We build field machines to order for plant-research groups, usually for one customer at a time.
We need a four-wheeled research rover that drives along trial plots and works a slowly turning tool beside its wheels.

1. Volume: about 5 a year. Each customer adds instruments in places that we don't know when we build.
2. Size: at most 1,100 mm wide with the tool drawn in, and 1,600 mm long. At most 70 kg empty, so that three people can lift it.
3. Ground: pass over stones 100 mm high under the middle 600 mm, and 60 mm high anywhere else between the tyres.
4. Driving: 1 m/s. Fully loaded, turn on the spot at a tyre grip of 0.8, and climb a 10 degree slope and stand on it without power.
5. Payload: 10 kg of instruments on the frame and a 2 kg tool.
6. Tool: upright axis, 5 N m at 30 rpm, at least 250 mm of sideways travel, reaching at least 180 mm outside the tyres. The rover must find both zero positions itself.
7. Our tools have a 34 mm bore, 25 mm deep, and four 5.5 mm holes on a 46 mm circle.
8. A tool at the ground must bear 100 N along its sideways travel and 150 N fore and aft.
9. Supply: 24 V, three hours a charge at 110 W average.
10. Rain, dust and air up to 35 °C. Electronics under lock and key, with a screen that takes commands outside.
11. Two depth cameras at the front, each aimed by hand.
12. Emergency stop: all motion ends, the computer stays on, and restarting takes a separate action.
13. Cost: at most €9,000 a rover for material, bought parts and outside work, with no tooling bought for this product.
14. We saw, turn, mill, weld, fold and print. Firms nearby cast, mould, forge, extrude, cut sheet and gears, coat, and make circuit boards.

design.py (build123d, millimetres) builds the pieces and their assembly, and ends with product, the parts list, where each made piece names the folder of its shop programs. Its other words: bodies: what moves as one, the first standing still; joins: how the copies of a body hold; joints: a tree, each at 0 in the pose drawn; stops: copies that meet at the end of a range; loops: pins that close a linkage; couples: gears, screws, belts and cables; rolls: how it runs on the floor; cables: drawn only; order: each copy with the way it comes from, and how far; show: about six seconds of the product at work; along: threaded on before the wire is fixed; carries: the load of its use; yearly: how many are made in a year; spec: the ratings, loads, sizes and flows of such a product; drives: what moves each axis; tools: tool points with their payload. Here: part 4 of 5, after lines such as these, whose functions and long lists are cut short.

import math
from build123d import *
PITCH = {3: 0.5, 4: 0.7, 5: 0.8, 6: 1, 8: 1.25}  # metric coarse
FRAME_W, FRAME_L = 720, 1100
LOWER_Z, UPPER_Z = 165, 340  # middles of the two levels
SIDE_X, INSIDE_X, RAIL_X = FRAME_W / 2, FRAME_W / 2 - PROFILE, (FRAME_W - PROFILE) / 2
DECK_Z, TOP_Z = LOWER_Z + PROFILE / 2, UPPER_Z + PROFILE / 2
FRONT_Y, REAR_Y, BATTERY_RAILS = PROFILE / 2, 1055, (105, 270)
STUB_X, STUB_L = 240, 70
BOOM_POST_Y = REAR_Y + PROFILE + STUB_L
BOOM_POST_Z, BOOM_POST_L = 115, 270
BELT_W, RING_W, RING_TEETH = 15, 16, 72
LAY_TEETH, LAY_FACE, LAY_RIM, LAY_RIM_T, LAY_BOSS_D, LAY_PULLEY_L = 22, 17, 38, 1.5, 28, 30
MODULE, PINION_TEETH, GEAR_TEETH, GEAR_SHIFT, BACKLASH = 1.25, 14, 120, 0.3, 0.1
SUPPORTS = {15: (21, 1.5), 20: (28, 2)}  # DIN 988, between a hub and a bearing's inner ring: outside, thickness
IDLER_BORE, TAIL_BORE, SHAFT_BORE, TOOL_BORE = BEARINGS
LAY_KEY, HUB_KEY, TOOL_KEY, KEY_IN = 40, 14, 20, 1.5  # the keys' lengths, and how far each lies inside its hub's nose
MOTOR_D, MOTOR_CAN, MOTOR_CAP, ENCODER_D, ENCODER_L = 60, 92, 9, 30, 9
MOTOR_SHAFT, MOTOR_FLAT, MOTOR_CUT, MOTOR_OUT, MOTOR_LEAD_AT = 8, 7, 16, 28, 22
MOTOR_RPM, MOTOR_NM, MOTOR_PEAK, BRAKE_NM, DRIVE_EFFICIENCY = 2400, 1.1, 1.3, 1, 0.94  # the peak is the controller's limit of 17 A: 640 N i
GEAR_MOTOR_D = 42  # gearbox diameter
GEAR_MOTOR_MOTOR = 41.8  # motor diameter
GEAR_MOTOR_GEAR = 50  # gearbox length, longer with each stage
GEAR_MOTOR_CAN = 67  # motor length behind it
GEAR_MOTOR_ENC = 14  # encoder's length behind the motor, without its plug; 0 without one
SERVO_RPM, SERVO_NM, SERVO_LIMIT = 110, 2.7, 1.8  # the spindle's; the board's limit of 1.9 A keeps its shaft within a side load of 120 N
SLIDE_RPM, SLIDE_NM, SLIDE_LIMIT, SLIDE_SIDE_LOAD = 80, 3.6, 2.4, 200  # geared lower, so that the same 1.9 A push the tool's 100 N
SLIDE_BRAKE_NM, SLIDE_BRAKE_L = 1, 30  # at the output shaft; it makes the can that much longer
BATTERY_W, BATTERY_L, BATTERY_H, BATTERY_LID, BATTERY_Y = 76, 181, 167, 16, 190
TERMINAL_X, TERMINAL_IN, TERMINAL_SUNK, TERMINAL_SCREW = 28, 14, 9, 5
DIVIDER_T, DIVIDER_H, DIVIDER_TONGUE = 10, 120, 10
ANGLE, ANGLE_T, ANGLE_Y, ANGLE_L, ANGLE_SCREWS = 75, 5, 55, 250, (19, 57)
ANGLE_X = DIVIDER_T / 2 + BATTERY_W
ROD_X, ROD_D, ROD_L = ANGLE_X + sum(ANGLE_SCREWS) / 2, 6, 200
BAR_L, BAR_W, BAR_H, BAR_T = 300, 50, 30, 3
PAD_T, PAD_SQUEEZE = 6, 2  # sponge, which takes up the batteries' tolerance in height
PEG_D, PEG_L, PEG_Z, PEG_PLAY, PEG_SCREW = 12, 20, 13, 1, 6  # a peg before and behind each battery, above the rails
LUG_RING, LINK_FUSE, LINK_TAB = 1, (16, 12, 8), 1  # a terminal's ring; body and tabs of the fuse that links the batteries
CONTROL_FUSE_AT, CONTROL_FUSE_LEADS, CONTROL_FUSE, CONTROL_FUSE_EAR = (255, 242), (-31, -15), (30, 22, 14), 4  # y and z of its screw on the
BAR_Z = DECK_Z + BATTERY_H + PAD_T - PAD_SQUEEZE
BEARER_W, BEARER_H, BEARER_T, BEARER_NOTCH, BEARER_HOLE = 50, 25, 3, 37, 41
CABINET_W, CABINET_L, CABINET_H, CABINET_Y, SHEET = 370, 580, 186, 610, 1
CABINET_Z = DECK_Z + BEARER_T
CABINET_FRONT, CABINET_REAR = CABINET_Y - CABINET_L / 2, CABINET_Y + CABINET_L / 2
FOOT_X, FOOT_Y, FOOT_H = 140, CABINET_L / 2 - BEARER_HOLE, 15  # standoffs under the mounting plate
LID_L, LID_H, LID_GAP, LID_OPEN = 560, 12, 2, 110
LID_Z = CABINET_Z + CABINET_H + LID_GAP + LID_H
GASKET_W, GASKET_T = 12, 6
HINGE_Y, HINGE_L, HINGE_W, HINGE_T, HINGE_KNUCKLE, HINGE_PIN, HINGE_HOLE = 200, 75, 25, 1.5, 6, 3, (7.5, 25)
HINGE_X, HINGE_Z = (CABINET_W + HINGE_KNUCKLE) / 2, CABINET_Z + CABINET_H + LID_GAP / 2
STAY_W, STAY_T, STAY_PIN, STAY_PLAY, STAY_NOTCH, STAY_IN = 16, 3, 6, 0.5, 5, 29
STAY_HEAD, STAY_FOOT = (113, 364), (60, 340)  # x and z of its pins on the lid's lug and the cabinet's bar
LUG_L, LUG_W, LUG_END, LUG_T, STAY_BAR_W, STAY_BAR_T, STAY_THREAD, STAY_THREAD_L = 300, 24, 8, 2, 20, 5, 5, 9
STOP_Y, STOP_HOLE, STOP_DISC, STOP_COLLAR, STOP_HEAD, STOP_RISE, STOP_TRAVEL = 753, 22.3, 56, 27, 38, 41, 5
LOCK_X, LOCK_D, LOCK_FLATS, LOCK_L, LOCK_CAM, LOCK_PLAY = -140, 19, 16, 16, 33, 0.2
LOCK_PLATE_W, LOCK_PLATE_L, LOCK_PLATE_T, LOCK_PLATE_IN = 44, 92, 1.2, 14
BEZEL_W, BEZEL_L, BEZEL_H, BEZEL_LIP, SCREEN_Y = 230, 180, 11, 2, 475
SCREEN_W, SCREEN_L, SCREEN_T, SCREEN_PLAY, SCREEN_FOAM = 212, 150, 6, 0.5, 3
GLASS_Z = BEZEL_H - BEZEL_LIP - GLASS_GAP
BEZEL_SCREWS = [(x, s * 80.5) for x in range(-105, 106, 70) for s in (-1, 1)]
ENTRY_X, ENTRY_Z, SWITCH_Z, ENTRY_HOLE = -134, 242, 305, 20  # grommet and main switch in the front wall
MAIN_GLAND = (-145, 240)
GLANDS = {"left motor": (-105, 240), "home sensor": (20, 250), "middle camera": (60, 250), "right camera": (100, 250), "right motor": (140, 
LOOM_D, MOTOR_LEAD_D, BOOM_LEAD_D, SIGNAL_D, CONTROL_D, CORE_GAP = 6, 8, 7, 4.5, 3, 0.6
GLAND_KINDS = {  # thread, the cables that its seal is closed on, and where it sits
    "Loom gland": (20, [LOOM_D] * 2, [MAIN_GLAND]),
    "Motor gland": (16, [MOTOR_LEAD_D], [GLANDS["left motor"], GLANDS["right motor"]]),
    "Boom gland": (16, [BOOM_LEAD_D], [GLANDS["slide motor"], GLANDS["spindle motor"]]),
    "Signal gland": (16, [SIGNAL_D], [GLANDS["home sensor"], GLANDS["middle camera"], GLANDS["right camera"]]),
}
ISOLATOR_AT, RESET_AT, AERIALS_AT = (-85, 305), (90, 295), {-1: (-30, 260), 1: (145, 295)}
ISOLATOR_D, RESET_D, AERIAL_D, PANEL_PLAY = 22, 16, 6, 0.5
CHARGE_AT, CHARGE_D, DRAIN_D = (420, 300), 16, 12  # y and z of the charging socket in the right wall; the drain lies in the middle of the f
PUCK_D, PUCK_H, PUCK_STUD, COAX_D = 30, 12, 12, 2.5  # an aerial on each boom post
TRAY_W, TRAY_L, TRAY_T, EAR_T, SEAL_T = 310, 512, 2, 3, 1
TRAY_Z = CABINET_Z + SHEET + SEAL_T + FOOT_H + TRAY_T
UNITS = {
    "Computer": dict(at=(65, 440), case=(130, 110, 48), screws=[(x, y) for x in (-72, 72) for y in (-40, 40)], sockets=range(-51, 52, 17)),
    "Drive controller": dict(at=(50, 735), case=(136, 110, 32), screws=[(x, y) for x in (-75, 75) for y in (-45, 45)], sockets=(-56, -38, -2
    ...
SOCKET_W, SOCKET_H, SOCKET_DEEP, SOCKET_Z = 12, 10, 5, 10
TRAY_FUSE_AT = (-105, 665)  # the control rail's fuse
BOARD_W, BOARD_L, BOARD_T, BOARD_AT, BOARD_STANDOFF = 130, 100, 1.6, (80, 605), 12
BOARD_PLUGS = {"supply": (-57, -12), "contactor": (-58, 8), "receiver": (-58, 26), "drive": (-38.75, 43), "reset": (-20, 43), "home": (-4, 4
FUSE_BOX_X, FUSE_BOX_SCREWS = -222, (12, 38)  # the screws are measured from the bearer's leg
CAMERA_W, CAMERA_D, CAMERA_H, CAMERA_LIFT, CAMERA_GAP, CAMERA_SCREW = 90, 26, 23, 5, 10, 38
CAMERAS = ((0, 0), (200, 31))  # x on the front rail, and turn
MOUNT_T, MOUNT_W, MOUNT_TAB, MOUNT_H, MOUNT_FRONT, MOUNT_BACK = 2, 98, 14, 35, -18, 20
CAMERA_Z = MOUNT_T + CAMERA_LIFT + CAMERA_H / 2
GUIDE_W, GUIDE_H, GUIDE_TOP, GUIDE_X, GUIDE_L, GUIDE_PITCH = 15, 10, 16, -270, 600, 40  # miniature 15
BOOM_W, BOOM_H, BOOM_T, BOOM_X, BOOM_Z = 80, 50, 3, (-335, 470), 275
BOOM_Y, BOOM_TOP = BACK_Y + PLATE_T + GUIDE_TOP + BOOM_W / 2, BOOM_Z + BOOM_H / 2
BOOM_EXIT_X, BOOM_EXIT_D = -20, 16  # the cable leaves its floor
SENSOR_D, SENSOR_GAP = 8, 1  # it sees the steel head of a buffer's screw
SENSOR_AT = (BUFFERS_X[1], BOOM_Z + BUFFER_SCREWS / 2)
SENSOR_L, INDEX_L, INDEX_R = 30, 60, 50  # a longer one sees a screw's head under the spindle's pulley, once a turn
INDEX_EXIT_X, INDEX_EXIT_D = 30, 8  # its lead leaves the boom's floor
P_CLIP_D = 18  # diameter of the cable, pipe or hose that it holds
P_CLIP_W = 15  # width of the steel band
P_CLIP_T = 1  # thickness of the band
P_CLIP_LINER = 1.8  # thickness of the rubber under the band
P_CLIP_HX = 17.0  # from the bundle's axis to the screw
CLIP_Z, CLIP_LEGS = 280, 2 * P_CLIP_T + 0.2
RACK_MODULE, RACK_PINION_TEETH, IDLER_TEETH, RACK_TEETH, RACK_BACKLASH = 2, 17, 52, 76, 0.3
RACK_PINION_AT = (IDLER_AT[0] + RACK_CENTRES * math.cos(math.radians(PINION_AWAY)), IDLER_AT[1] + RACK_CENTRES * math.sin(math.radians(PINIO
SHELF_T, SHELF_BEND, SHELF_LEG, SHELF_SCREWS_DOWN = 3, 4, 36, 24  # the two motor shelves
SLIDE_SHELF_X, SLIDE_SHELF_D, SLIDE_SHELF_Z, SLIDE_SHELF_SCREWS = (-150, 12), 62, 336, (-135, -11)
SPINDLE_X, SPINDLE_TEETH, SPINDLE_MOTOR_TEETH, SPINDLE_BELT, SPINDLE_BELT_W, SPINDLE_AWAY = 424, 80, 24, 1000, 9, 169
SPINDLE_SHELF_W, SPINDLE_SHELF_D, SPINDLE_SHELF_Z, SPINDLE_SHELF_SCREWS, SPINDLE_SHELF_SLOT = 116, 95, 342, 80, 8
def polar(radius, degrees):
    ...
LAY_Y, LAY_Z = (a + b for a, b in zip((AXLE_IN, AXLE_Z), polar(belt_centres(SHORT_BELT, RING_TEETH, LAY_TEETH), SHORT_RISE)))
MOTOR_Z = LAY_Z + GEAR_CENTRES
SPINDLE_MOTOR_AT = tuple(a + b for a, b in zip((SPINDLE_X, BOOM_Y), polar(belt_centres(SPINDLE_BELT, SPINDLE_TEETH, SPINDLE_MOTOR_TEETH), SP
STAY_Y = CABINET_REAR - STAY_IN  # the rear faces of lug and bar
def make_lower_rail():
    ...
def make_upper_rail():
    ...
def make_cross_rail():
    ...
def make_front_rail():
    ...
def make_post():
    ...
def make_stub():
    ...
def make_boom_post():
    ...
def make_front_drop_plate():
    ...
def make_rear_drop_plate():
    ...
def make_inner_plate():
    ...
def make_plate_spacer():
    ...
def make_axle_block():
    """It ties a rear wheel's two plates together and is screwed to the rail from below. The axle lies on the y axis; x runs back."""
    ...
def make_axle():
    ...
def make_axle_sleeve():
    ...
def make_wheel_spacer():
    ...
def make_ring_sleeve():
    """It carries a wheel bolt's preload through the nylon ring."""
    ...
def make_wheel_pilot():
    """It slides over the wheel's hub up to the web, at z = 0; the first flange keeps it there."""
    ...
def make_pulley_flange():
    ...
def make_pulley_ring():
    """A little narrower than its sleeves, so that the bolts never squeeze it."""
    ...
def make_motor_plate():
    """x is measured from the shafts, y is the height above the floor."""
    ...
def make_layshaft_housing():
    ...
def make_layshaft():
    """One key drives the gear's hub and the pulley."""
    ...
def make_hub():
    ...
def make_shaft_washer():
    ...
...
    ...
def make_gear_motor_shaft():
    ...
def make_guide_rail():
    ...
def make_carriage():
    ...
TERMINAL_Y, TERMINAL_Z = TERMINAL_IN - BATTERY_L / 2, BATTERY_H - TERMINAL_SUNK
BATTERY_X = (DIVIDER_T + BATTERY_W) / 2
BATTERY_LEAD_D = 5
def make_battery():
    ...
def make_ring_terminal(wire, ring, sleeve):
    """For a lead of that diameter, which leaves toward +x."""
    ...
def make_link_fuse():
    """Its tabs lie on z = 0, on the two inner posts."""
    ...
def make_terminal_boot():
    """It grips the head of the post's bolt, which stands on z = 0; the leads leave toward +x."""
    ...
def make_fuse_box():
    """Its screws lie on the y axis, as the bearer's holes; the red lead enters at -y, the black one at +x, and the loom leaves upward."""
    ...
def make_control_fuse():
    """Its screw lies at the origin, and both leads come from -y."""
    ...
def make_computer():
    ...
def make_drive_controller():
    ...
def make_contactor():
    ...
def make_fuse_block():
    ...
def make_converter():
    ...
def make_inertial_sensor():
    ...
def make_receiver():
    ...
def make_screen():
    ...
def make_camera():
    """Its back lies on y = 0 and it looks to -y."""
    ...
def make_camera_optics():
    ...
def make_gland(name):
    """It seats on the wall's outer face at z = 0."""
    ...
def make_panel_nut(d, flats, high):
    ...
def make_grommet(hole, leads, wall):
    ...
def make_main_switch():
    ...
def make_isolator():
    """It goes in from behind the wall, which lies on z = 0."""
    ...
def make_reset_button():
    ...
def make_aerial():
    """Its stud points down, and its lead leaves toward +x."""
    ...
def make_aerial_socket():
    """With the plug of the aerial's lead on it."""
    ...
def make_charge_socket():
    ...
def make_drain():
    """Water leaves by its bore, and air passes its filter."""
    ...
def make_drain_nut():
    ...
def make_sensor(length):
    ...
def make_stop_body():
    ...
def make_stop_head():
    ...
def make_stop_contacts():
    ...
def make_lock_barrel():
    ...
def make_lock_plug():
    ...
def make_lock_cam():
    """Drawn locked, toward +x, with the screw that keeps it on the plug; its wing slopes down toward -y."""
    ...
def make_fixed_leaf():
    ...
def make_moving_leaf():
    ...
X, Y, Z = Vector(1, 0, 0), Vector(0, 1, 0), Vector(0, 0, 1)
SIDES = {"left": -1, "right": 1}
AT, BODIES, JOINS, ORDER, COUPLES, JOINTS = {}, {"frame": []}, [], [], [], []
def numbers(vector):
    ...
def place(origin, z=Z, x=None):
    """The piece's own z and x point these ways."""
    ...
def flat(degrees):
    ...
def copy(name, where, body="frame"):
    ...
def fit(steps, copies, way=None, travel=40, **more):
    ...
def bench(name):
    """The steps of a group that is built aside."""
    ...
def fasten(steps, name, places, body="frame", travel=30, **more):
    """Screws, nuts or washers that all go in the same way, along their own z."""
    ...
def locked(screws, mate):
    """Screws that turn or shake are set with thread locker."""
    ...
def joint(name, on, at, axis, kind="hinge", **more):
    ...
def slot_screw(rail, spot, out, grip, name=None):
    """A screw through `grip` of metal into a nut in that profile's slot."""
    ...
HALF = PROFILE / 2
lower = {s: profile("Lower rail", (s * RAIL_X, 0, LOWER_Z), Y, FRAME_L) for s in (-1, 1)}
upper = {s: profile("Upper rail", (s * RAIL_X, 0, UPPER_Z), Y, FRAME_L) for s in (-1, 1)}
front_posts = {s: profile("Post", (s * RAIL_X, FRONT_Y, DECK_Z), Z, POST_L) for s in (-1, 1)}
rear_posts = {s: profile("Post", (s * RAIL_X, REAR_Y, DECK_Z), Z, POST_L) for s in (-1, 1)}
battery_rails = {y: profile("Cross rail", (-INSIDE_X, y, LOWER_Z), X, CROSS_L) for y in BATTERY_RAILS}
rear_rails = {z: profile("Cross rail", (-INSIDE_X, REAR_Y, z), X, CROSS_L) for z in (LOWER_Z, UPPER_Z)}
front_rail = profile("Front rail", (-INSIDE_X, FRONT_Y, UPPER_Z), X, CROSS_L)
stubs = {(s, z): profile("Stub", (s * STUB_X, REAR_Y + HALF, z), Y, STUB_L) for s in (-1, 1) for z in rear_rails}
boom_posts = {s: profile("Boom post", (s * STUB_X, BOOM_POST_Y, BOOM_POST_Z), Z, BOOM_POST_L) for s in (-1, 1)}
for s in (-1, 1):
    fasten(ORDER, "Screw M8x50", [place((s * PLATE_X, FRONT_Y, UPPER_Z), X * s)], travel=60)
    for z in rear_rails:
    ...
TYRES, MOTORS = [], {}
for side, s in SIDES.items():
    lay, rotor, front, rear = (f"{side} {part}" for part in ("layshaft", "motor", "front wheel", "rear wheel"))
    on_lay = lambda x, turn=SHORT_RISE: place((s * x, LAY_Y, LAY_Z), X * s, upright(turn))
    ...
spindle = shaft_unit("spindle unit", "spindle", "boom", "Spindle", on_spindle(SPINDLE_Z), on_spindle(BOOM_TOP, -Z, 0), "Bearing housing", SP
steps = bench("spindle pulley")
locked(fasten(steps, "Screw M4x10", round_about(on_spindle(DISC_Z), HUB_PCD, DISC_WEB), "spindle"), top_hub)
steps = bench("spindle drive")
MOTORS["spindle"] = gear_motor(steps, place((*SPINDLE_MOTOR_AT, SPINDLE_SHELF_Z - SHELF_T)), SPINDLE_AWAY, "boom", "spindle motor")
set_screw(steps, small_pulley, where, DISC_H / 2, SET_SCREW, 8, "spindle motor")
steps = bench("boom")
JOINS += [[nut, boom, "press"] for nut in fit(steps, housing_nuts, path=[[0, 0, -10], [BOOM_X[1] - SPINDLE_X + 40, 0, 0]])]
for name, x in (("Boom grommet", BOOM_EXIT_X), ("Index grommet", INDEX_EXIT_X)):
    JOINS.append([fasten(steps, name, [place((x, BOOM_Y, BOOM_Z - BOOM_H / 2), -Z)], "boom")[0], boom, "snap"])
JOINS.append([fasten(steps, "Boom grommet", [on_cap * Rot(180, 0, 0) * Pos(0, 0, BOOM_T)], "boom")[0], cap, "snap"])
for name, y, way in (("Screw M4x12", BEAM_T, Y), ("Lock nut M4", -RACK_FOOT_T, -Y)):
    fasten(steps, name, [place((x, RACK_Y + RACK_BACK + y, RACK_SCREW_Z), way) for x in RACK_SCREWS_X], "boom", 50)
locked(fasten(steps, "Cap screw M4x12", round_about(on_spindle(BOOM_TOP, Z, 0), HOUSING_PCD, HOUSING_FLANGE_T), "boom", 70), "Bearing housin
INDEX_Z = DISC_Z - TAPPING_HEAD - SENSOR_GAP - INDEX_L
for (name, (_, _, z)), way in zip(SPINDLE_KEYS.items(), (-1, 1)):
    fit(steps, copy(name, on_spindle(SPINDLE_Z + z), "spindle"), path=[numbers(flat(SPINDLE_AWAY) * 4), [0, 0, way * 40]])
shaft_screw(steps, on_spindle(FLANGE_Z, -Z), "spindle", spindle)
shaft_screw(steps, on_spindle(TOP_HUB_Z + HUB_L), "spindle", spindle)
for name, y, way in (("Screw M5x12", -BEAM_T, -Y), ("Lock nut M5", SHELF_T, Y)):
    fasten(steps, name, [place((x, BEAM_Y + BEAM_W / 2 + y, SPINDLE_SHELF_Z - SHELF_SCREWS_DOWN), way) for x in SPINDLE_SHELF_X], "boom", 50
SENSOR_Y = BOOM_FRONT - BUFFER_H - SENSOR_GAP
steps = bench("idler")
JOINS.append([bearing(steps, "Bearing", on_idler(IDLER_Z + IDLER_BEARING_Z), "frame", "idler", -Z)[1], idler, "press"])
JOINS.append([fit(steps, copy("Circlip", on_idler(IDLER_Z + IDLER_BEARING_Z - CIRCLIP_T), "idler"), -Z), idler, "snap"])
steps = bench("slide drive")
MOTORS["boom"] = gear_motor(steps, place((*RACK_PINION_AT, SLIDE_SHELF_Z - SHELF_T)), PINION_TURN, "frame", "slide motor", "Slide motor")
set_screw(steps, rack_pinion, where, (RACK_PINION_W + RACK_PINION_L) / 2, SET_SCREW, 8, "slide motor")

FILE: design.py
# ---------------------------------------------------------------- cabinet
for y, toward in ((CABINET_FRONT, 1), (CABINET_REAR, -1)):
    fit(ORDER, copy("Bearer", place((0, y, CABINET_Z), -Z, X * -toward)), path=[[0, 0, 40], [0, toward * 200, 0], [FRAME_W + 150, 0, 0]])
    fit(ORDER, [slot_screw(lower[s], (s * RAIL_X, y + toward * BEARER_W / 2, DECK_Z), Z, BEARER_T) for s in (-1, 1)], Z, 20)
fit(ORDER, copy("Fuse box", place((FUSE_BOX_X, CABINET_FRONT, CABINET_Z))), Z)
for name, z, way in (("Screw M4x12", CABINET_Z + EAR_T, Z), ("Lock nut M4", DECK_Z, -Z)):
    fasten(ORDER, name, [place((FUSE_BOX_X, CABINET_FRONT + y, z), way) for y in FUSE_BOX_SCREWS])

steps = bench("mounting plate")
tray = fit(steps, copy("Mounting plate", place((0, CABINET_Y, TRAY_Z - TRAY_T))))
JOINS += [[nut, tray, "press"] for nut in fasten(steps, "Clinch nut M4", [place((x, CABINET_Y + y, TRAY_Z - TRAY_T), -Z) for x, y in TRAY_M4])]
fit(steps, [copy(name, place((*unit["at"], TRAY_Z))) for name, unit in UNITS.items()], Z, 80)
fasten(steps, "Screw M4x8", [place((x, CABINET_Y + y, TRAY_Z + EAR_T)) for x, y in UNIT_SCREWS], travel=80)
on_tray_fuse = place((*TRAY_FUSE_AT, TRAY_Z), Z, -Y)
fasten(steps, "Control fuse", [on_tray_fuse], travel=80)
fasten(steps, "Screw M4x10", [on_tray_fuse * Pos(0, 0, CONTROL_FUSE_EAR)], travel=80)
BOARD_Z = TRAY_Z + BOARD_STANDOFF
on_board_holes = lambda z, way=Z: [place((x, CABINET_Y + y, z), way) for x, y in TRAY_M3]
fasten(steps, "Board standoff", on_board_holes(TRAY_Z))
fasten(steps, "Screw M3x6", on_board_holes(TRAY_Z - TRAY_T, -Z))
fit(steps, copy("Controller board", place((*BOARD_AT, BOARD_Z))), Z, 60)
fasten(steps, "Screw M3x6", on_board_holes(BOARD_Z + BOARD_T), travel=60)

on_front = lambda x, z: place((x, CABINET_FRONT, z), -Y)
on_rear = lambda spot: place((spot[0], CABINET_REAR, spot[1]), Y)
behind = lambda where: where * Pos(0, 0, -SHEET) * Rot(180, 0, 0)
on_hinges = lambda x, side, way: [place((x, CABINET_Y + y, HINGE_Z + side * HINGE_HOLE[0]), way) for y in HINGE_SCREWS_Y]
steps = bench("cabinet")
shell = fit(steps, copy("Cabinet shell", place((0, CABINET_Y, CABINET_Z))))
hinge_nuts = fasten(steps, "Clinch nut M3", on_hinges(CABINET_W / 2 - SHEET, -1, -X))
JOINS += [[nut, shell, "press"] for nut in hinge_nuts]
stay_bar = fit(steps, copy("Stay bar", place((0, STAY_Y, STAY_FOOT[1]), -Y)), Y)
JOINS.append([stay_bar, shell, "weld"])
for name, y, way in (("Front wall", CABINET_FRONT, -Y), ("Rear wall", CABINET_REAR, Y)):
    JOINS.append([fit(steps, copy(name, place((0, y, CABINET_Z), Z, way)), way), shell, "weld"])
JOINS.append([fasten(steps, "Grommet", [on_front(ENTRY_X, ENTRY_Z) * Rot(0, 0, 90)])[0], "Front wall-1", "snap"])
JOINS.append([fasten(steps, "Main switch", [on_front(ENTRY_X, SWITCH_Z)])[0], "Front wall-1", "snap"])
for name, nut, spots in (*[(name, f"Gland nut M{d}", spots) for name, (d, _, spots) in GLAND_KINDS.items()], ("Reset button", "Reset button nut", [RESET_AT]), ("Aerial socket", "Aerial nut", AERIALS_AT.values())):
    fasten(steps, name, [on_rear(spot) for spot in spots])
    fasten(steps, nut, [behind(on_rear(spot)) for spot in spots], travel=20 if name in GLAND_KINDS else 40)
on_charge = place((CABINET_W / 2, *CHARGE_AT), X)
for name, where in (("Charge socket", on_charge), ("Drain", place((0, CABINET_Y, CABINET_Z), -Z))):
    fasten(steps, name, [where])
    fasten(steps, name + " nut", [behind(where)])
fit(ORDER, "@cabinet", Z, 220)
on_feet = lambda z, way=Z: [place((x, CABINET_Y + y, z), way) for x, y in FEET]
for where in on_feet(CABINET_Z + SHEET):
    fit(ORDER, [copy("Bonded seal ring", where), copy("Bonded seal lip", where)], Z, 220)
standoffs = fasten(ORDER, "Plate standoff", on_feet(CABINET_Z + SHEET + SEAL_T), travel=220)
for screw, standoff in zip(fasten(ORDER, "Screw M6x12", on_feet(DECK_Z, -Z)), standoffs):
    locked([screw], standoff)  # which also seals the thread
fit(ORDER, "@mounting plate", Z, 220)
fasten(ORDER, "Screw M6x8", on_feet(TRAY_Z), travel=220)
fit(ORDER, copy("Isolator", on_rear(ISOLATOR_AT) * Pos(0, 0, -SHEET)), path=[[0, -68, 0], [0, 0, 130]])
fasten(ORDER, "Isolator nut", [on_rear(ISOLATOR_AT)], travel=40)

steps = bench("lid")
lid = fit(steps, copy("Lid", place((0, CABINET_Y, LID_Z)), "lid"))
JOINS += [[nut, lid, "press"] for nut in fasten(steps, "Clinch nut M3", on_hinges(CABINET_W / 2 - SHEET, 1, -X), "lid", 10)]
JOINS.append([fit(steps, copy("Stay lug", place((STAY_HEAD[0], STAY_Y, STAY_HEAD[1]), -Y), "lid"), -Z), lid, "weld"])
gasket = fit(steps, copy("Lid gasket", place((0, CABINET_Y, LID_Z - SHEET - GASKET_T)), "lid"), -Z)
JOINS.append([gasket, lid, "glue"])
screen_parts = [fit(steps, copy(name, place((0, SCREEN_Y, LID_Z + z)), "lid"), Z) for name, z in (("Screen gasket", 0), ("Screen", GLASS_Z), ("Glass gasket", GLASS_Z), ("Bezel", 0))]
JOINS += [[screen_parts[0], lid, "glue"], [screen_parts[2], screen_parts[1], "glue"]]
fasten(steps, "Tapping screw", [place((x, SCREEN_Y + y, LID_Z - SHEET), -Z) for x, y in BEZEL_SCREWS], "lid")
on_stop, on_lock = place((0, STOP_Y, LID_Z)), place((LOCK_X, CABINET_Y, LID_Z + LOCK_PLATE_T), Z, -X)
fit(steps, [copy("Stop button body", on_stop, "lid"), copy("Stop button head", on_stop, "stop button")], Z)
fasten(steps, "Stop button nut", [behind(on_stop)], "lid")
fit(steps, copy("Stop button contacts", on_stop, "lid"), -Z)
JOINS.append([fit(steps, copy("Lock plate", place((LOCK_X, CABINET_Y, LID_Z)), "lid"), Z), lid, "glue"])  # bedded in sealant
JOINS.append([fit(steps, [copy("Lock barrel", on_lock, "lid"), copy("Lock plug", on_lock, "lock")], Z)[0], "Lock plate-1", "glue"])  # likewise
fasten(steps, "Lock nut", [behind(on_lock * Pos(0, 0, -LOCK_PLATE_T))], "lid")
fit(steps, copy("Lock cam", on_lock, "lock"), -Z)
on_stay = lambda spot, y, way=Y: place((spot[0], y, spot[1]), way)
STAY_ALONG = Vector(STAY_FOOT[0] - STAY_HEAD[0], 0, STAY_FOOT[1] - STAY_HEAD[1]).normalized()
stay = fit(steps, copy("Stay", place((STAY_HEAD[0], STAY_Y + STAY_PLAY / 2, STAY_HEAD[1]), Y, STAY_ALONG), "stay"), -Z)
fasten(steps, "Shoulder screw", [on_stay(STAY_HEAD, STAY_Y + STAY_T + STAY_PLAY)], "lid", 15)
fasten(steps, "Lock nut M5", [on_stay(STAY_HEAD, STAY_Y - LUG_T, -Y)], "lid", 15)
fit(ORDER, "@lid", path=[[11, 0, 0], [0, 0, 130]])  # it goes on unlocked and open
stay_pin = fasten(ORDER, "Shoulder screw", [on_stay(STAY_FOOT, STAY_Y + STAY_T + STAY_PLAY)], travel=50)[0]
locked([stay_pin], stay_bar)
JOINS.append([fasten(ORDER, "Blind grommet", [on_rear(STAY_FOOT)])[0], "Rear wall-1", "snap"])
for y in (-HINGE_Y, HINGE_Y):
    where = place((CABINET_W / 2, CABINET_Y + y, HINGE_Z), X, Z)
    fit(ORDER, [copy("Fixed leaf", where), copy("Moving leaf", where, "lid")], X)
for screw, nut in zip(fasten(ORDER, "Screw M3x4", on_hinges(CABINET_W / 2 + HINGE_T, -1, X)), hinge_nuts):
    locked([screw], nut)  # which also seals the thread
fasten(ORDER, "Screw M3x4", on_hinges(CABINET_W / 2 + HINGE_T, 1, X), "lid")
joint("lid", "frame", (HINGE_X, CABINET_Y, HINGE_Z), Y, range=[0, LID_OPEN], after={"lock": 90}, holds_by="hand")
joint("lock", "lid", on_lock.position, Z, range=[0, 90])
joint("stop button", "lid", on_stop.position, -Z, "slide", range=[0, STOP_TRAVEL])
joint("stay", "lid", (STAY_HEAD[0], STAY_Y + STAY_T / 2, STAY_HEAD[1]), Y)

# ---------------------------------------------------------------- batteries and cameras
POST_Y, POST_Z = BATTERY_Y + TERMINAL_Y, DECK_Z + TERMINAL_Z
for side, s in SIDES.items():
    steps = bench(side + " battery angle")
    angle = fit(steps, copy(f"{side.title()} battery angle", place((s * ANGLE_X, 0, DECK_Z), Z, X * s)))
    on_pegs = lambda x, way: [place((s * x, y, DECK_Z + PEG_Z), X * s * way) for y in PEGS_Y]
    peg_screws = fasten(steps, "Sunk screw M6x16", on_pegs(ANGLE_X + ANGLE_T, 1))
    for screw, peg in zip(peg_screws, fasten(steps, "Battery peg", on_pegs(ANGLE_X, -1))):
        locked([screw], peg)
    fasten(steps, "Threaded rod", [place((s * ROD_X, BATTERY_Y, DECK_Z - 8 + ROD_L))])
    fasten(steps, "Nut M6", [place((s * ROD_X, BATTERY_Y, DECK_Z), -Z)])
    fasten(steps, "Nut M6", [place((s * ROD_X, BATTERY_Y, DECK_Z + ANGLE_T))], travel=ROD_L)
    fit(ORDER, f"@{side} battery angle", Z, 220)
    fit(ORDER, [slot_screw(battery_rails[y], (s * (ANGLE_X + x), y, DECK_Z), Z, ANGLE_T) for x, y in ANGLE_HOLES], Z, 20)
    fit(ORDER, copy("Battery", place((s * BATTERY_X, BATTERY_Y, DECK_Z))), Z, 220)
on_control_fuse = place((-ANGLE_X - ANGLE_T, *CONTROL_FUSE_AT), -X)
fasten(ORDER, "Control fuse", [on_control_fuse])
fasten(ORDER, "Screw M4x8", [on_control_fuse * Pos(0, 0, CONTROL_FUSE_EAR)])
fit(ORDER, copy("Battery divider", place((-DIVIDER_T / 2, BATTERY_Y, DECK_Z), X)), Z, 220)
# Ring terminals: the side of the post, which way the barrel points, the lead's diameter, and which layer of the stack
RINGS = {"plus": (-1, 205, BATTERY_LEAD_D, 0), "minus": (1, -25, BATTERY_LEAD_D, 0), "charge plus": (-1, 155, CONTROL_D, 1), "charge minus": (1, 25, CONTROL_D, 1)}
on_post = lambda side, turn, layer: place((side * (BATTERY_X + TERMINAL_X), POST_Y, POST_Z + layer * LUG_RING), Z, flat(turn))
for layer, name in enumerate(("Ring terminal", "Small ring terminal")):
    fasten(ORDER, name, [on_post(side, turn, k) for side, turn, _, k in RINGS.values() if k == layer])
fasten(ORDER, "Link fuse", [place((0, POST_Y, POST_Z))])
post_heads = [where for s in (-1, 1) for where in (on_post(s, 90 - 90 * s, 2), place((s * (BATTERY_X - TERMINAL_X), POST_Y, POST_Z + LINK_TAB), Z, X * -s))]
post_bolts = fasten(ORDER, "Bolt M5x8", post_heads)
JOINS += [[boot, bolt, "press"] for boot, bolt in zip(fasten(ORDER, "Terminal boot", post_heads), post_bolts)]
steps = bench("clamp bar")
bar = fit(steps, copy("Clamp bar", place((0, BATTERY_Y + BAR_W / 2, BAR_Z), Z, -X)))
JOINS.append([fit(steps, copy("Battery pad", place((0, BATTERY_Y, BAR_Z - PAD_T))), -Z), bar, "glue"])
fit(ORDER, "@clamp bar", Z, 60)
fasten(ORDER, "Wing nut", [place((s * ROD_X, BATTERY_Y, BAR_Z + BAR_T), Z, flat(s * 65)) for s in (-1, 1)], travel=60)

CAMERA_PLUGS = []
for x, turn in CAMERAS:
    mount = place((x, FRONT_Y, TOP_Z), Z, flat(turn))
    fit(ORDER, copy("Camera mount", mount), Z)
    fit(ORDER, slot_screw(front_rail, mount.position, Z, MOUNT_T, "Bolt M6x10"), Z, 50)  # an open spanner reaches it under the camera
    camera = mount * Pos(0, MOUNT_BACK - MOUNT_T - CAMERA_GAP, CAMERA_Z)
    on_back = lambda y: [camera * Pos(k * CAMERA_SCREW, y, CAMERA_H / 4) * Rot(-90, 0, 0) for k in (-1, 1)]
    fit(ORDER, [copy("Camera spacer", where) for where in on_back(0)], Z)
    fit(ORDER, [copy("Camera", camera), copy("Camera optics", camera)], Z)
    fasten(ORDER, "Screw M3x16", on_back(CAMERA_GAP + MOUNT_T))
    CAMERA_PLUGS.append([(camera * Pos(CAMERA_W / 2 + out, -CAMERA_D / 2, 0)).position for out in (14, 34)])

on_clip = place((-RAIL_X, REAR_Y - HALF, CLIP_Z), -Y, -Z)
fit(ORDER, [copy("P-clip band", on_clip), copy("P-clip liner", on_clip)], path=[[0, -20, 0], [-120, 0, 0]])
fit(ORDER, slot_screw(rear_posts[-1], on_clip.position - Z * P_CLIP_HX, -Y, CLIP_LEGS), -Y, 20)
on_aerial = {s: place((s * STUB_X, BOOM_POST_Y, BOOM_POST_Z + BOOM_POST_L), Z, X * -s) for s in (-1, 1)}
for s, where in on_aerial.items():
    locked(fasten(ORDER, "Aerial", [where]), boom_posts[s])
TIES = [(front_rail, place((x, FRONT_Y, UPPER_Z), X)) for x in (-170, -86, 77)] + [(rear_rails[UPPER_Z], place((x, REAR_Y, UPPER_Z), -X, Z)) for x in (-181, 95)]
TIES += [(upper[s], place((s * RAIL_X, y, UPPER_Z), Y, Z * s)) for s, y in ((-1, 128), (-1, 860), (1, 313))] + [(boom_posts[-1], place((-STUB_X, BOOM_POST_Y, z))) for z in (364, 378)]
JOINS += [[fit(ORDER, copy("Cable tie", where), in_place="tied"), rail, "tie"] for rail, where in TIES]


# ---------------------------------------------------------------- cables
CABLES = []
RED, BLACK, WHITE, PINK, GREY = "#d8203c rubber", "black rubber", "white rubber", "#ecd0dc rubber", "grey rubber"


def lead(d, finish, *corners):
    """Laid along these corners, each rounded as far as its legs allow.
    A body's name among them carries the corners after it; a number is their radius, in diameters."""
    body, bend, spots = "frame", 5, []
    for corner in corners:
        if isinstance(corner, str):
            body = corner
        elif isinstance(corner, int):
            bend = corner
        else:
            spots.append((body, Vector(corner), bend * d))
    legs = [b[1] - a[1] for a, b in zip(spots, spots[1:])]
    wanted = [0] + [spot[2] * math.tan(math.radians(a.get_angle(b)) / 2) for spot, a, b in zip(spots[1:], legs, legs[1:])] + [0]
    room = [1] + [leg.length / max(leg.length, a + b) for leg, a, b in zip(legs, wanted, wanted[1:])] + [1]
    cut = [t * min(room[k], room[k + 1]) for k, t in enumerate(wanted)]
    through = []
    for k, leg in enumerate(legs):
        way = leg.normalized()
        for owner, spot in ((spots[k][0], spots[k][1] + way * cut[k]), (spots[k + 1][0], spots[k + 1][1] - way * cut[k + 1])):
            if not through or math.dist(through[-1][1], tuple(spot)) > 1:
                through.append([owner, numbers(spot), numbers(way)])
    CABLES.append({"d": d, "finish": finish, "through": through})


def ring(name, out):
    side, turn, d, layer = RINGS[name]
    return [(on_post(side, turn, layer) * Pos(r, 0, d / 2 + 0.3)).position for r in (15, 22, out)]


def socket(name, k, out=30, up=0):
    """From the floor of a unit's socket outward, and then up."""
    (x, y), unit = UNITS[name]["at"], UNITS[name]
    spot = Vector(x + unit["sockets"][k], y + unit["case"][1] / 2, TRAY_Z + SOCKET_Z)
    return [spot - Y * SOCKET_DEEP, spot, spot + Y * out] + ([spot + Y * out + Z * up] if up else [])


def plug(name, up):
    """Down onto a plug of the controller board."""
    spot = Vector(*BOARD_AT, BOARD_Z + BOARD_T) + Vector(BOARD_PLUGS[name])
    return [spot + Z * up, spot]


def entry(spot, outside, inside):
    """In through the rear wall."""
    return [(spot[0], CABINET_REAR + y, spot[1]) for y in (outside, 27, -8, -inside)]


def back(corners):
    return corners[::-1]


FUSE_AT, CORE_APART = Vector(FUSE_BOX_X, CABINET_FRONT - 15, CABINET_Z + 12), (LOOM_D + CORE_GAP) / 2
stud = lambda k, up: [Vector(*UNITS["Contactor"]["at"], TRAY_Z + 67) + X * 11 * k + Z * z for z in (0, up)]
pole = lambda k, out: [(ISOLATOR_AT[0] + 12 * k, CABINET_REAR - SHEET - 42 - y, ISOLATOR_AT[1]) for y in (0, out)]
tab = lambda k, out: [(ENTRY_X, CABINET_FRONT + 22 + y, SWITCH_Z + 3.5 * k) for y in (0, out)]
fuse_lead = lambda where, k, out: [(where * Pos(CONTROL_FUSE_LEADS[k], -CONTROL_FUSE[1] / 2 - y, CONTROL_FUSE[2] / 2)).position for y in (-5, 2, out)]
charge_pin = lambda k, out: [(on_charge * Pos(3.5 * k, 0, -17 - z)).position for z in (0, out)]
grommet = lambda k: [(ENTRY_X + (CONTROL_D + CORE_GAP) / 2 * k, CABINET_FRONT + y, ENTRY_Z) for y in (-30, -3, 4, 45)]


def loom(k):
    """One of its two cores: they lie side by side along the cabinet, and one above the other in the gland."""
    side = [FUSE_AT + Z * 6, FUSE_AT + Z * 40, (-214, 388, 232), (-216, 528, 240), (-217, 722, 245), (-206, 863, 238)]
    return [Vector(spot) + X * CORE_APART * k for spot in side] + [Vector(spot) + Z * CORE_APART * k for spot in [(-203 + k * CORE_APART, 965, 240), *entry(MAIN_GLAND, 65, 45)]]


# Drive rail
lead(BATTERY_LEAD_D, RED, 4, *ring("plus", 44), (-113, 140, 335), 12, (-95, 170, 308), (-91, 158, 240), (-123, 165, 203), (-165, 205, 195), (FUSE_BOX_X, 255, 195), FUSE_AT - Y * 9)
lead(BATTERY_LEAD_D, BLACK, *ring("minus", 46), (112, 145, 330), (96, 210, 290), (96, 312, 280), (40, 312, 195), (-160, 312, 195), FUSE_AT + X * 32, FUSE_AT + X * 7)
lead(LOOM_D, PINK, *loom(1), (-135, 810, 275), *back(pole(-1, 48)))
lead(LOOM_D, WHITE, *loom(-1), (-60, 845, 216), *back(socket("Drive controller", 1, 55)))
lead(LOOM_D, RED, *pole(1, 70), *back(stud(-1, 38)))
lead(LOOM_D, RED, *stud(1, 24), (-45, 750, 285), *back(socket("Drive controller", 0, 32, 55)))
for side, s in SIDES.items():
    out_of_motor = [(s * (SIDE_X - MOTOR_LEAD_AT), LAY_Y + MOTOR_D / 2 + y, MOTOR_Z) for y in (0, 5, 30)]
    inside = [(76, 858, 212)] if s < 0 else [(102, 822, 212)]
    lead(MOTOR_LEAD_D, BLACK, *out_of_motor, 12, (s * 275, 282, 326), (s * 212, 310, 280), 4, (s * 197, 335, 195), (s * 197, 995, 195), *entry(GLANDS[side + " motor"], 95, 40), *inside, *back(socket("Drive controller", 4 if s < 0 else 5)[:2]))
# Charging
lead(CONTROL_D, RED, *ring("charge plus", 34), (-102, 175, 335), *back(fuse_lead(on_control_fuse, 0, 42)))
lead(CONTROL_D, RED, *fuse_lead(on_control_fuse, 1, 26), (-132, 252, 268), *grommet(-1), (-100, 372, 274), (90, 372, 274), *back(charge_pin(1, 40)))
lead(CONTROL_D, BLACK, *ring("charge minus", 34), (102, 175, 335), (90, 294, 312), (-95, 294, 312), (-112, 268, 268), *grommet(1), (-100, 366, 268), (96, 366, 268), *back(charge_pin(-1, 34)))
# Control rail
lead(CONTROL_D, RED, *[spot - X * 3 for spot in stud(-1, 16)], (-152, 725, 280), (-152, 696, 240), *back(fuse_lead(on_tray_fuse, 0, 36)))
lead(CONTROL_D, RED, *fuse_lead(on_tray_fuse, 1, 46), (-162, 660, 270), (-162, 430, 280), *back(tab(-1, 40)))
lead(CONTROL_D, BLACK, *socket("Fuse block", 1, 34, 33), (-52, 700, 232), (-40, 812, 232), *back(socket("Drive controller", 2, 22, 20)))
lead(CONTROL_D, RED, *tab(1, 45), (-146, 440, 255), *back(socket("Fuse block", 0, 20, 40)))
lead(5, GREY, *socket("Fuse block", 2, 24, 48), *back(socket("Converter", 0, 26, 48)))
lead(5, GREY, *socket("Converter", 1, 62), *back(socket("Computer", 0, 24)))
lead(5, GREY, *socket("Fuse block", 3, 24, 55), *plug("supply", 51))
# Board
lead(4, GREY, *socket("Contactor", 0, 24), (-62, 786, 212), (-62, 786, 252), *plug("contactor", 36))
lead(4, GREY, *socket("Receiver", 0, 16, 30), *plug("receiver", 26))
lead(4, GREY, *socket("Drive controller", 3, 24, 36), *plug("drive", 32))
lead(2, RED, *[spot - Y * 5 for spot in back(plug("contactor", 70))], *[spot - Y * 3 for spot in back(stud(1, 16))])
for k in (-1, 1):
    lead(2, GREY, *[(RESET_AT[0] + 3.5 * k, CABINET_REAR - y, RESET_AT[1]) for y in (23, 70)], *[spot + X * 1.25 * k for spot in plug("reset", 62)])
# Aerials: the left one is the receiver's, the right one the computer's
bulkhead = lambda s, *steps: [(AERIALS_AT[s][0], CABINET_REAR + y, AERIALS_AT[s][1]) for y in steps]
for s, where in on_aerial.items():
    down_the_post = [(where * Pos(PUCK_D / 2 + x, 0, z)).position for x, z in ((-4, PUCK_H / 3), (10, PUCK_H / 3), (10, -14), (3, -40), (10, -72))]
    lead(COAX_D, BLACK, 3, *down_the_post, 8, (s * 205, 1060, 312), *bulkhead(s, 70, 16))
lead(COAX_D, BLACK, *bulkhead(-1, -10, -60), *back(socket("Receiver", 1, 20, 45)))
lead(COAX_D, BLACK, *bulkhead(1, -10, -50), (162, 780, 240), (162, 540, 240), *back(socket("Computer", 6, 26, 28)))
# Sensors and stop button
lead(SIGNAL_D, BLACK, (SENSOR_AT[0], SENSOR_Y - SENSOR_L, SENSOR_AT[1]), (SENSOR_AT[0], 1118, SENSOR_AT[1]), 10, (270, 1115, 295), (190, 1150, 280), (90, 1110, 255), *entry(GLANDS["home sensor"], 110, 60), 5, *plug("home", 42))
lead(4, GREY, *plug("stop", 50)[::-1], (150, 660, 290), (150, 610, 335), "lid", (150, 690, 352), (60, 690, 360), (5, 690, 344), (5, STOP_Y - 13, LID_Z - 39))
# USB
lead(3.5, BLACK, *socket("Inertial sensor", 0, 18, 30), *back(socket("Computer", 1, 26, 30)))
USB_AT = Vector(*BOARD_AT, BOARD_Z + BOARD_T) + Vector(BOARD_PLUGS["usb"])
lead(3.5, BLACK, USB_AT, USB_AT + Z * 28, *back(socket("Computer", 2, 22, 32)))
lead(SIGNAL_D, BLACK, *socket("Computer", 5, 26, 60), (150, 470, 290), (150, 545, 335), "lid", (150, 475, 352), (60, SCREEN_Y, 360), (0, SCREEN_Y, 340), (0, SCREEN_Y, LID_Z + GLASS_Z - SCREEN_T - 10))
lead(SIGNAL_D, BLACK, 12, *CAMERA_PLUGS[0], (100, 70, 364), (170, 150, 352), (196, 205, 318), (192, 290, 245), (192, 1020, 235), *entry(GLANDS["middle camera"], 110, 50), (75, 790, 272), *back(socket("Computer", 3, 26, 60)))
lead(SIGNAL_D, BLACK, 12, *CAMERA_PLUGS[1], (280, 95, 366), (232, 150, 345), (205, 195, 352), (182, 215, 305), (225, 235, 255), (210, 300, 215), (206, 1008, 200), *entry(GLANDS["right camera"], 108, 50), (88, 790, 272), *back(socket("Computer", 4, 26, 60)))
# Boom
SERVO_L = SHELF_T + GEAR_MOTOR_GEAR + GEAR_MOTOR_CAN + GEAR_MOTOR_ENC + 4.5
motor_plug = lambda at, z: (at[0], at[1] - 0.2 * GEAR_MOTOR_MOTOR, z)
IN_CLIP = [(REAR_Y - HALF - P_CLIP_T - P_CLIP_LINER - P_CLIP_D / 2 + y, CLIP_Z + z) for y, z in (polar((P_CLIP_D - BOOM_LEAD_D) / 2 - 0.7, turn) for turn in (0, 240, 120))]
TURNS = zip(((-392, 1026, 220), (-398, 1016, 212), (-404, 1006, 220)), IN_CLIP)  # the outer lower corner of each, and its place in the clip
COIL = [corner for (left, y, foot), top in TURNS for corner in ((-275, y, foot + 6), (left, y, foot), (left + 4, *top), (-292, *top))]
lead(BOOM_LEAD_D, WHITE, motor_plug(RACK_PINION_AT, SLIDE_SHELF_Z - SERVO_L - SLIDE_BRAKE_L), motor_plug(RACK_PINION_AT, 135), (-170, 1115, 135), (-190, 1090, 235), (-215, 1030, 280), 4, *COIL, 5, (-235, 990, 303), *entry(GLANDS["slide motor"], 85, 215), (104, 700, 295), *plug("slide", 76))
ARCH = [(-245, 1134, 412), 15, (-325, 1180, 460), (-412, 1215, 390), (-372, BOOM_Y, 335), 4, (-372, BOOM_Y, BOOM_Z)]
lead(BOOM_LEAD_D, WHITE, *back(plug("spindle", 85)), *back(entry(GLANDS["spindle motor"], 134, 70)), (-195, 1030, 346), (-232, 1036, 368), 4, (-243, 1134, 361), *ARCH, "boom", (BOOM_X[0] - BOOM_T - 2, BOOM_Y, BOOM_Z), (BOOM_EXIT_X, BOOM_Y, BOOM_Z + 5), (BOOM_EXIT_X, BOOM_Y, BOOM_Z - 19), (BOOM_EXIT_X, BOOM_Y, 168), motor_plug(SPINDLE_MOTOR_AT, 168), motor_plug(SPINDLE_MOTOR_AT, SPINDLE_SHELF_Z - SERVO_L))
# The index sensor's lead joins three cores of that cable at the motor's plug, and they leave it again at the board's
lead(CONTROL_D, BLACK, "boom", (INDEX_X, BOOM_Y, INDEX_Z), *[(x, BOOM_Y, BOOM_Z - 10) for x in (INDEX_X, INDEX_EXIT_X)], (INDEX_EXIT_X, BOOM_Y, BOOM_Z - 21), (INDEX_EXIT_X, BOOM_Y, 182), *[Vector(motor_plug(SPINDLE_MOTOR_AT, z)) + X * 5 for z in (182, SPINDLE_SHELF_Z - SERVO_L)])
lead(CONTROL_D, BLACK, *[spot + Y * 6 for spot in back(plug("spindle", 36))], *plug("index", 36))
# The slide brake's two cores leave that motor's cable at the board and join those of the contactor's coil
lead(CONTROL_D, BLACK, *[spot - Y * 6 for spot in back(plug("slide", 20))], *[spot + X * 5 for spot in plug("contactor", 20)])


# ---------------------------------------------------------------- materials and bought units
EXTRUDED, PLATE, SHEET_ALLOY = "aluminium 6063-T6", "aluminium 6061-T6", "aluminium 5052-H32"
BARE, BLACK_ANODISED, BLACK_PLASTIC, CABINET_PAINT = "aluminium", "#1b1d26 anodised aluminium", "black plastic", "#d9e2e0 paint"
STEEL = ("mild steel", "zinc steel")
WHEEL = "pneumatic wheel 3.00-4, 260 x 76, welded steel rim, ball bearings, bore 16, 150 kg"
DRIVE_MOTOR = f"brushless motor {MOTOR_D} mm, 24 V 280 W, {MOTOR_RPM} rpm, {MOTOR_NM} N m, with spring-applied brake {BRAKE_NM} N m, Hall sensors and encoder"
GEAR_MOTOR = f"planetary gear motor {GEAR_MOTOR_D} mm, 24 V, {SERVO_RPM} rpm, {SERVO_NM} N m, encoder"
SLIDE_MOTOR = f"planetary gear motor {GEAR_MOTOR_D} mm, 24 V, {SLIDE_RPM} rpm, {SLIDE_NM} N m, shaft in ball bearings for {SLIDE_SIDE_LOAD} N side load, encoder, spring-applied brake 24 V 6 W, {SLIDE_BRAKE_NM} N m at the shaft"
GUIDE = f"profile rail and two carriages miniature 15, standard, {GUIDE_L} long, 4.61 kN"
CAMERA = "depth camera bar, USB 3, 5 V 3.5 W"
GLAND_M16, GLAND_M20 = "split dome gland M16 x 1.5 with lock nut, for made-up cable of 4.5 to 10 mm, IP65", "dome gland M20 x 1.5 with lock nut and two-hole seal, IP68"
ISOLATOR, RESET, AERIAL_SOCKET = "battery isolator switch 24 V 100 A with key", "panel push button 16 mm, 24 V 2 A, 1 NO", "sealed SMA bulkhead socket with pigtail"
CHARGE_SOCKET, DRAIN = "two-pole panel socket 16 mm with screw cap, 60 V 10 A, IP67", "breather drain M12 x 1.5 with seal and slotted nut, IP66"
STOP = "mushroom emergency stop switch for hole 22, head 38, twist release, 2 NC, 24 V 3 A"
LOCK, HINGE = f"sealed cabinet cam lock IP65 with O-ring and keyway shutter, barrel M19 x 16, ramp cam of {LOCK_CAM}", f"narrow butt hinge {HINGE_L} x {HINGE_W} x {HINGE_T}, stainless steel"
P_CLIP = f"P-clip {P_CLIP_D} mm, band {P_CLIP_W} wide, rubber-lined steel, M6"
SEAL = "bonded seal M6, 6.7 x 11 x 1, nitrile, 400 bar"
WHEEL_RATIO, SPINDLE_RATIO = GEAR_TEETH / PINION_TEETH * RING_TEETH / LAY_TEETH, SPINDLE_TEETH / SPINDLE_MOTOR_TEETH

RACK_ARM, RACK_EFFICIENCY = RACK_MODULE * RACK_PINION_TEETH / 2, 0.88


def made(folder, material, finish, **more):
    return {"folder": folder, "material": material, "finish": finish, **more}


def bought(name, material, finish, grams, **more):
    return {"bought": name, "material": material, "finish": finish, "grams": grams, **more}


def tapped(d, start, end, pitch=None):
    return {"male": False, "d": d, "pitch": pitch or PITCH[d], "from": numbers(start), "to": numbers(end)}


def male(d, pitch, start, end):
    return {"male": True, "d": d, "pitch": pitch, "from": [0, 0, start], "to": [0, 0, end]}


def face_threads(spots, d, z, deep):
    return [tapped(d, (x, y, z), (x, y, z - deep)) for x, y in spots]


def drive(name, gain, rated, peak, speed, **more):
    return {"joint": name, "by": MOTORS[name], "rated": round(gain * rated, 1), "peak": round(gain * peak, 1), "speed": round(speed), **more}


# ---------------------------------------------------------------- assembly
if __name__ == "__main__":
    piece = {
        "Lower rail": make_lower_rail(),
        "Upper rail": make_upper_rail(),
        "Cross rail": make_cross_rail(),
        "Post": make_post(),
        "Boom post": make_boom_post(),
        "Front rail": make_front_rail(),
        "Stub": make_stub(),
        "Front drop plate": make_front_drop_plate(),
        "Rear drop plate": make_rear_drop_plate(),
        "Inner plate": make_inner_plate(),
        "Motor plate": make_motor_plate(),
        "Rear plate": make_rear_plate(),
        "Axle sleeve": make_axle_sleeve(),
        "Axle block": make_axle_block(),
        "Wheel spacer": make_wheel_spacer(),
        "Ring sleeve": make_ring_sleeve(),
        "Wheel pilot": make_wheel_pilot(),
        "Layshaft housing": make_layshaft_housing(),
        "Idler pin": make_idler_pin(),
        "Plate spacer": make_plate_spacer(),
        "Bearing housing": make_bearing_housing(),
        "Hub": make_hub(),
        "Tool flange": make_tool_flange(),
        "Axle": make_axle(),
        "Pulley flange": make_pulley_flange(),
        "Pulley ring": make_pulley_ring(),
        "Layshaft": make_layshaft(),
        "Spindle": make_spindle(),
        "Rack": make_rack(),
        "Drive gear": make_drive_gear(),
        "Motor pinion": make_motor_pinion(),
        "Rack pinion": make_rack_pinion(),
        "Left battery angle": make_left_battery_angle(),
        "Right battery angle": make_right_battery_angle(),
        "Clamp bar": make_clamp_bar(),
        "Bearer": make_bearer(),
        "Cleat": make_cleat(),
        "Boom": make_boom(),
        "Rack beam": make_rack_beam(),
        "Battery pad": make_battery_pad(),
        "Battery divider": make_battery_divider(),
        "Cabinet shell": make_cabinet_shell(),
        "Front wall": make_front_wall(),
        "Rear wall": make_rear_wall(),
        "Lid": make_lid(),
        "Stay lug": make_stay_lug(),
        "Stay bar": make_stay_bar(),
        "Boom cap": make_boom_cap(),
        "Lid gasket": make_lid_gasket(),
        "Screen gasket": make_screen_gasket(),
        "Glass gasket": make_glass_gasket(),
        "Stay": make_stay(),
        "End washer": make_end_washer(),
        "Shaft washer": make_shaft_washer(),
        "Rail strip": make_rail_strip(),
        "Beam strip": make_beam_strip(),
        "Lock plate": make_lock_plate(),
        "Mounting plate": make_mounting_plate(),
        "Controller board": make_controller_board(),
        "Camera mount": make_camera_mount(),
        "Slide shelf": make_slide_shelf(),
        "Spindle shelf": make_spindle_shelf(),
        "Idler gear": make_idler_gear(),
        "Bezel": make_bezel(),
        "Buffer": make_buffer(),
        "Spindle pulley": make_spindle_pulley(),
        "Screw M3x4": make_button_screw(3, 4),
        "Screw M3x6": make_button_screw(3, 6),
        "Screw M3x8": make_button_screw(3, 8),
        "Screw M3x16": make_button_screw(3, 16),
        "Screw M4x8": make_button_screw(4, 8),
        "Screw M4x10": make_button_screw(4, 10),
        "Screw M4x12": make_button_screw(4, 12),
        "Screw M4x25": make_button_screw(4, 25),
        "Screw M5x8": make_button_screw(5, 8),
        "Screw M5x12": make_button_screw(5, 12),
        "Screw M6x8": make_button_screw(6, 8),
        "Screw M6x10": make_button_screw(6, 10),
        "Screw M6x12": make_button_screw(6, 12),
        "Screw M6x16": make_button_screw(6, 16),
        "Screw M6x25": make_button_screw(6, 25),
        "Screw M8x20": make_button_screw(8, 20),
        "Screw M8x35": make_button_screw(8, 35),
        "Screw M8x50": make_button_screw(8, 50),
        "Sunk screw M3x8": make_sunk_screw(3, 8),
        "Sunk screw M6x16": make_sunk_screw(6, 16),
        "Cap screw M3x16": make_cap_screw(3, 16),
        "Cap screw M4x12": make_cap_screw(4, 12),
        "Cap screw M4x20": make_cap_screw(4, 20),
        "Cap screw M6x35": make_cap_screw(6, 35),
        "Cap screw M8x90": make_cap_screw(8, 90),
        "Bolt M5x8": make_hex_bolt(5, 8),
        "Bolt M6x10": make_hex_bolt(6, 10),
        "Bolt M6x50": make_hex_bolt(6, 50),
        "Set screw M3x4": make_set_screw(3, 4),
        "Set screw M4x8": make_set_screw(4, 8),
        "Lock nut M4": make_nylon_nut(4),
        "Lock nut M5": make_nylon_nut(5),
        "Lock nut M6": make_nylon_nut(6),
        "Nut M6": make_nut(6),
        "Flange nut M8": make_flange_nut(),
        "Axle washer": make_washer(*AXLE_WASHER),
        "Support washer": make_washer(SHAFT_BORE + 0.1, *SUPPORTS[SHAFT_BORE]),
        "Tool support washer": make_washer(TOOL_BORE + 0.1, *SUPPORTS[TOOL_BORE]),
        "Tapping screw": make_tapping_screw(),
        "Threaded rod": make_threaded_rod(),
        "Clinch nut M3": make_clinch_nut(3),
        "Clinch nut M4": make_clinch_nut(4),
        "Bonded seal ring": make_washer(8.25, 11, SEAL_T),
        "Bonded seal lip": make_seal_lip(),
        "P-clip band": make_p_clip_band(),
        "P-clip liner": make_p_clip_liner(),
        "Sensor nut": make_panel_nut(SENSOR_D, 13, 4),
        "Wing nut": make_wing_nut(),
        "Slot nut": make_slot_nut(),
        "Shoulder screw": make_shoulder_screw(),
        "Board standoff": make_standoff(3, BOARD_STANDOFF),
        "Plate standoff": make_standoff(6, FOOT_H),
        "Camera spacer": make_washer(3.2, 6, CAMERA_GAP),
        "Battery peg": make_washer(PEG_SCREW, PEG_D, PEG_L),
        "Corner bracket": make_corner_bracket(),
        "Key": make_key(SHAFT_BORE, HUB_KEY),
        "Layshaft key": make_key(SHAFT_BORE, LAY_KEY),
        "Tool key": make_key(TOOL_BORE, TOOL_KEY),
        "Circlip": make_circlip(IDLER_BORE),
        "Layshaft circlip": make_circlip(SHAFT_BORE),
        "Spindle circlip": make_circlip(TOOL_BORE),
        "Cable tie": make_cable_tie(),
        "Bearing inner ring": make_bearing_inner(IDLER_BORE),
        "Bearing outer ring": make_bearing_outer(IDLER_BORE),
        "Large bearing inner ring": make_bearing_inner(TAIL_BORE),
        "Large bearing outer ring": make_bearing_outer(TAIL_BORE),
        "Shaft bearing inner ring": make_bearing_inner(SHAFT_BORE),
        "Shaft bearing outer ring": make_bearing_outer(SHAFT_BORE),
        "Tool bearing inner ring": make_bearing_inner(TOOL_BORE),
        "Tool bearing outer ring": make_bearing_outer(TOOL_BORE),
        "Tyre": make_tyre(),
        "Inner tube": make_inner_tube(),
        "Rim": make_rim(),
        "Wheel bearings": make_wheel_bearings(),
        "Long belt": make_long_belt(),
        "Short belt": make_short_belt(),
        "Spindle belt": make_spindle_belt(),
        "Layshaft pulley": make_layshaft_pulley(),
        "Spindle motor pulley": make_spindle_motor_pulley(),
        "Drive motor": make_drive_motor(),
        "Drive motor cap": make_drive_motor_cap(),
        "Drive motor shaft": make_drive_motor_shaft(),
        "Gear motor gearbox": make_gear_motor_gearbox(),
        "Gear motor can": make_gear_motor_motor(),
        "Gear motor shaft": make_gear_motor_shaft(),
        "Slide motor gearbox": make_gear_motor_gearbox(),
        "Slide motor can": make_gear_motor_motor(GEAR_MOTOR_CAN + SLIDE_BRAKE_L),
        "Slide motor shaft": make_gear_motor_shaft(),
        "Guide rail": make_guide_rail(),
        "Carriage": make_carriage(),
        "Battery": make_battery(),
        "Ring terminal": make_ring_terminal(BATTERY_LEAD_D, 9.5, 7.2),
        "Small ring terminal": make_ring_terminal(CONTROL_D, 8, 4.4),
        "Link fuse": make_link_fuse(),
        "Terminal boot": make_terminal_boot(),
        "Fuse box": make_fuse_box(),
        "Control fuse": make_control_fuse(),
        "Computer": make_computer(),
        "Drive controller": make_drive_controller(),
        "Contactor": make_contactor(),
        "Fuse block": make_fuse_block(),
        "Converter": make_converter(),
        "Inertial sensor": make_inertial_sensor(),
        "Receiver": make_receiver(),
        "Screen": make_screen(),
        "Camera": make_camera(),
        "Camera optics": make_camera_optics(),
        "Motor gland": make_gland("Motor gland"),
        "Boom gland": make_gland("Boom gland"),
        "Signal gland": make_gland("Signal gland"),
        "Gland nut M16": make_panel_nut(16, 22, 5),
        "Loom gland": make_gland("Loom gland"),
        "Gland nut M20": make_panel_nut(20, 26, 6),
        "Grommet": make_grommet(ENTRY_HOLE, [CONTROL_D] * 2, SHEET),
        "Blind grommet": make_grommet(ENTRY_HOLE, [], SHEET),
        "Boom grommet": make_grommet(BOOM_EXIT_D, [BOOM_LEAD_D], BOOM_T),
        "Index grommet": make_grommet(INDEX_EXIT_D, [CONTROL_D], BOOM_T),
        "Main switch": make_main_switch(),
        "Isolator": make_isolator(),
        "Isolator nut": make_panel_nut(ISOLATOR_D, 27, 5),
        "Reset button": make_reset_button(),
        "Reset button nut": make_panel_nut(RESET_D, 19, 3),
        "Aerial": make_aerial(),
        "Aerial socket": make_aerial_socket(),
        "Aerial nut": make_panel_nut(AERIAL_D, 8, 2),
        "Charge socket": make_charge_socket(),
        "Charge socket nut": make_panel_nut(CHARGE_D, 19, 3),
        "Drain": make_drain(),
        "Drain nut": make_drain_nut(),
        "Home sensor": make_sensor(SENSOR_L),
        "Index sensor": make_sensor(INDEX_L),
        "Stop button body": make_stop_body(),
        "Stop button head": make_stop_head(),
        "Stop button nut": make_panel_nut(22, 27, 5),
        "Stop button contacts": make_stop_contacts(),
        "Lock barrel": make_lock_barrel(),
        "Lock plug": make_lock_plug(),
        "Lock nut": make_panel_nut(LOCK_D, 22, 4),
        "Lock cam": make_lock_cam(),
        "Fixed leaf": make_fixed_leaf(),
        "Moving leaf": make_moving_leaf(),
    }
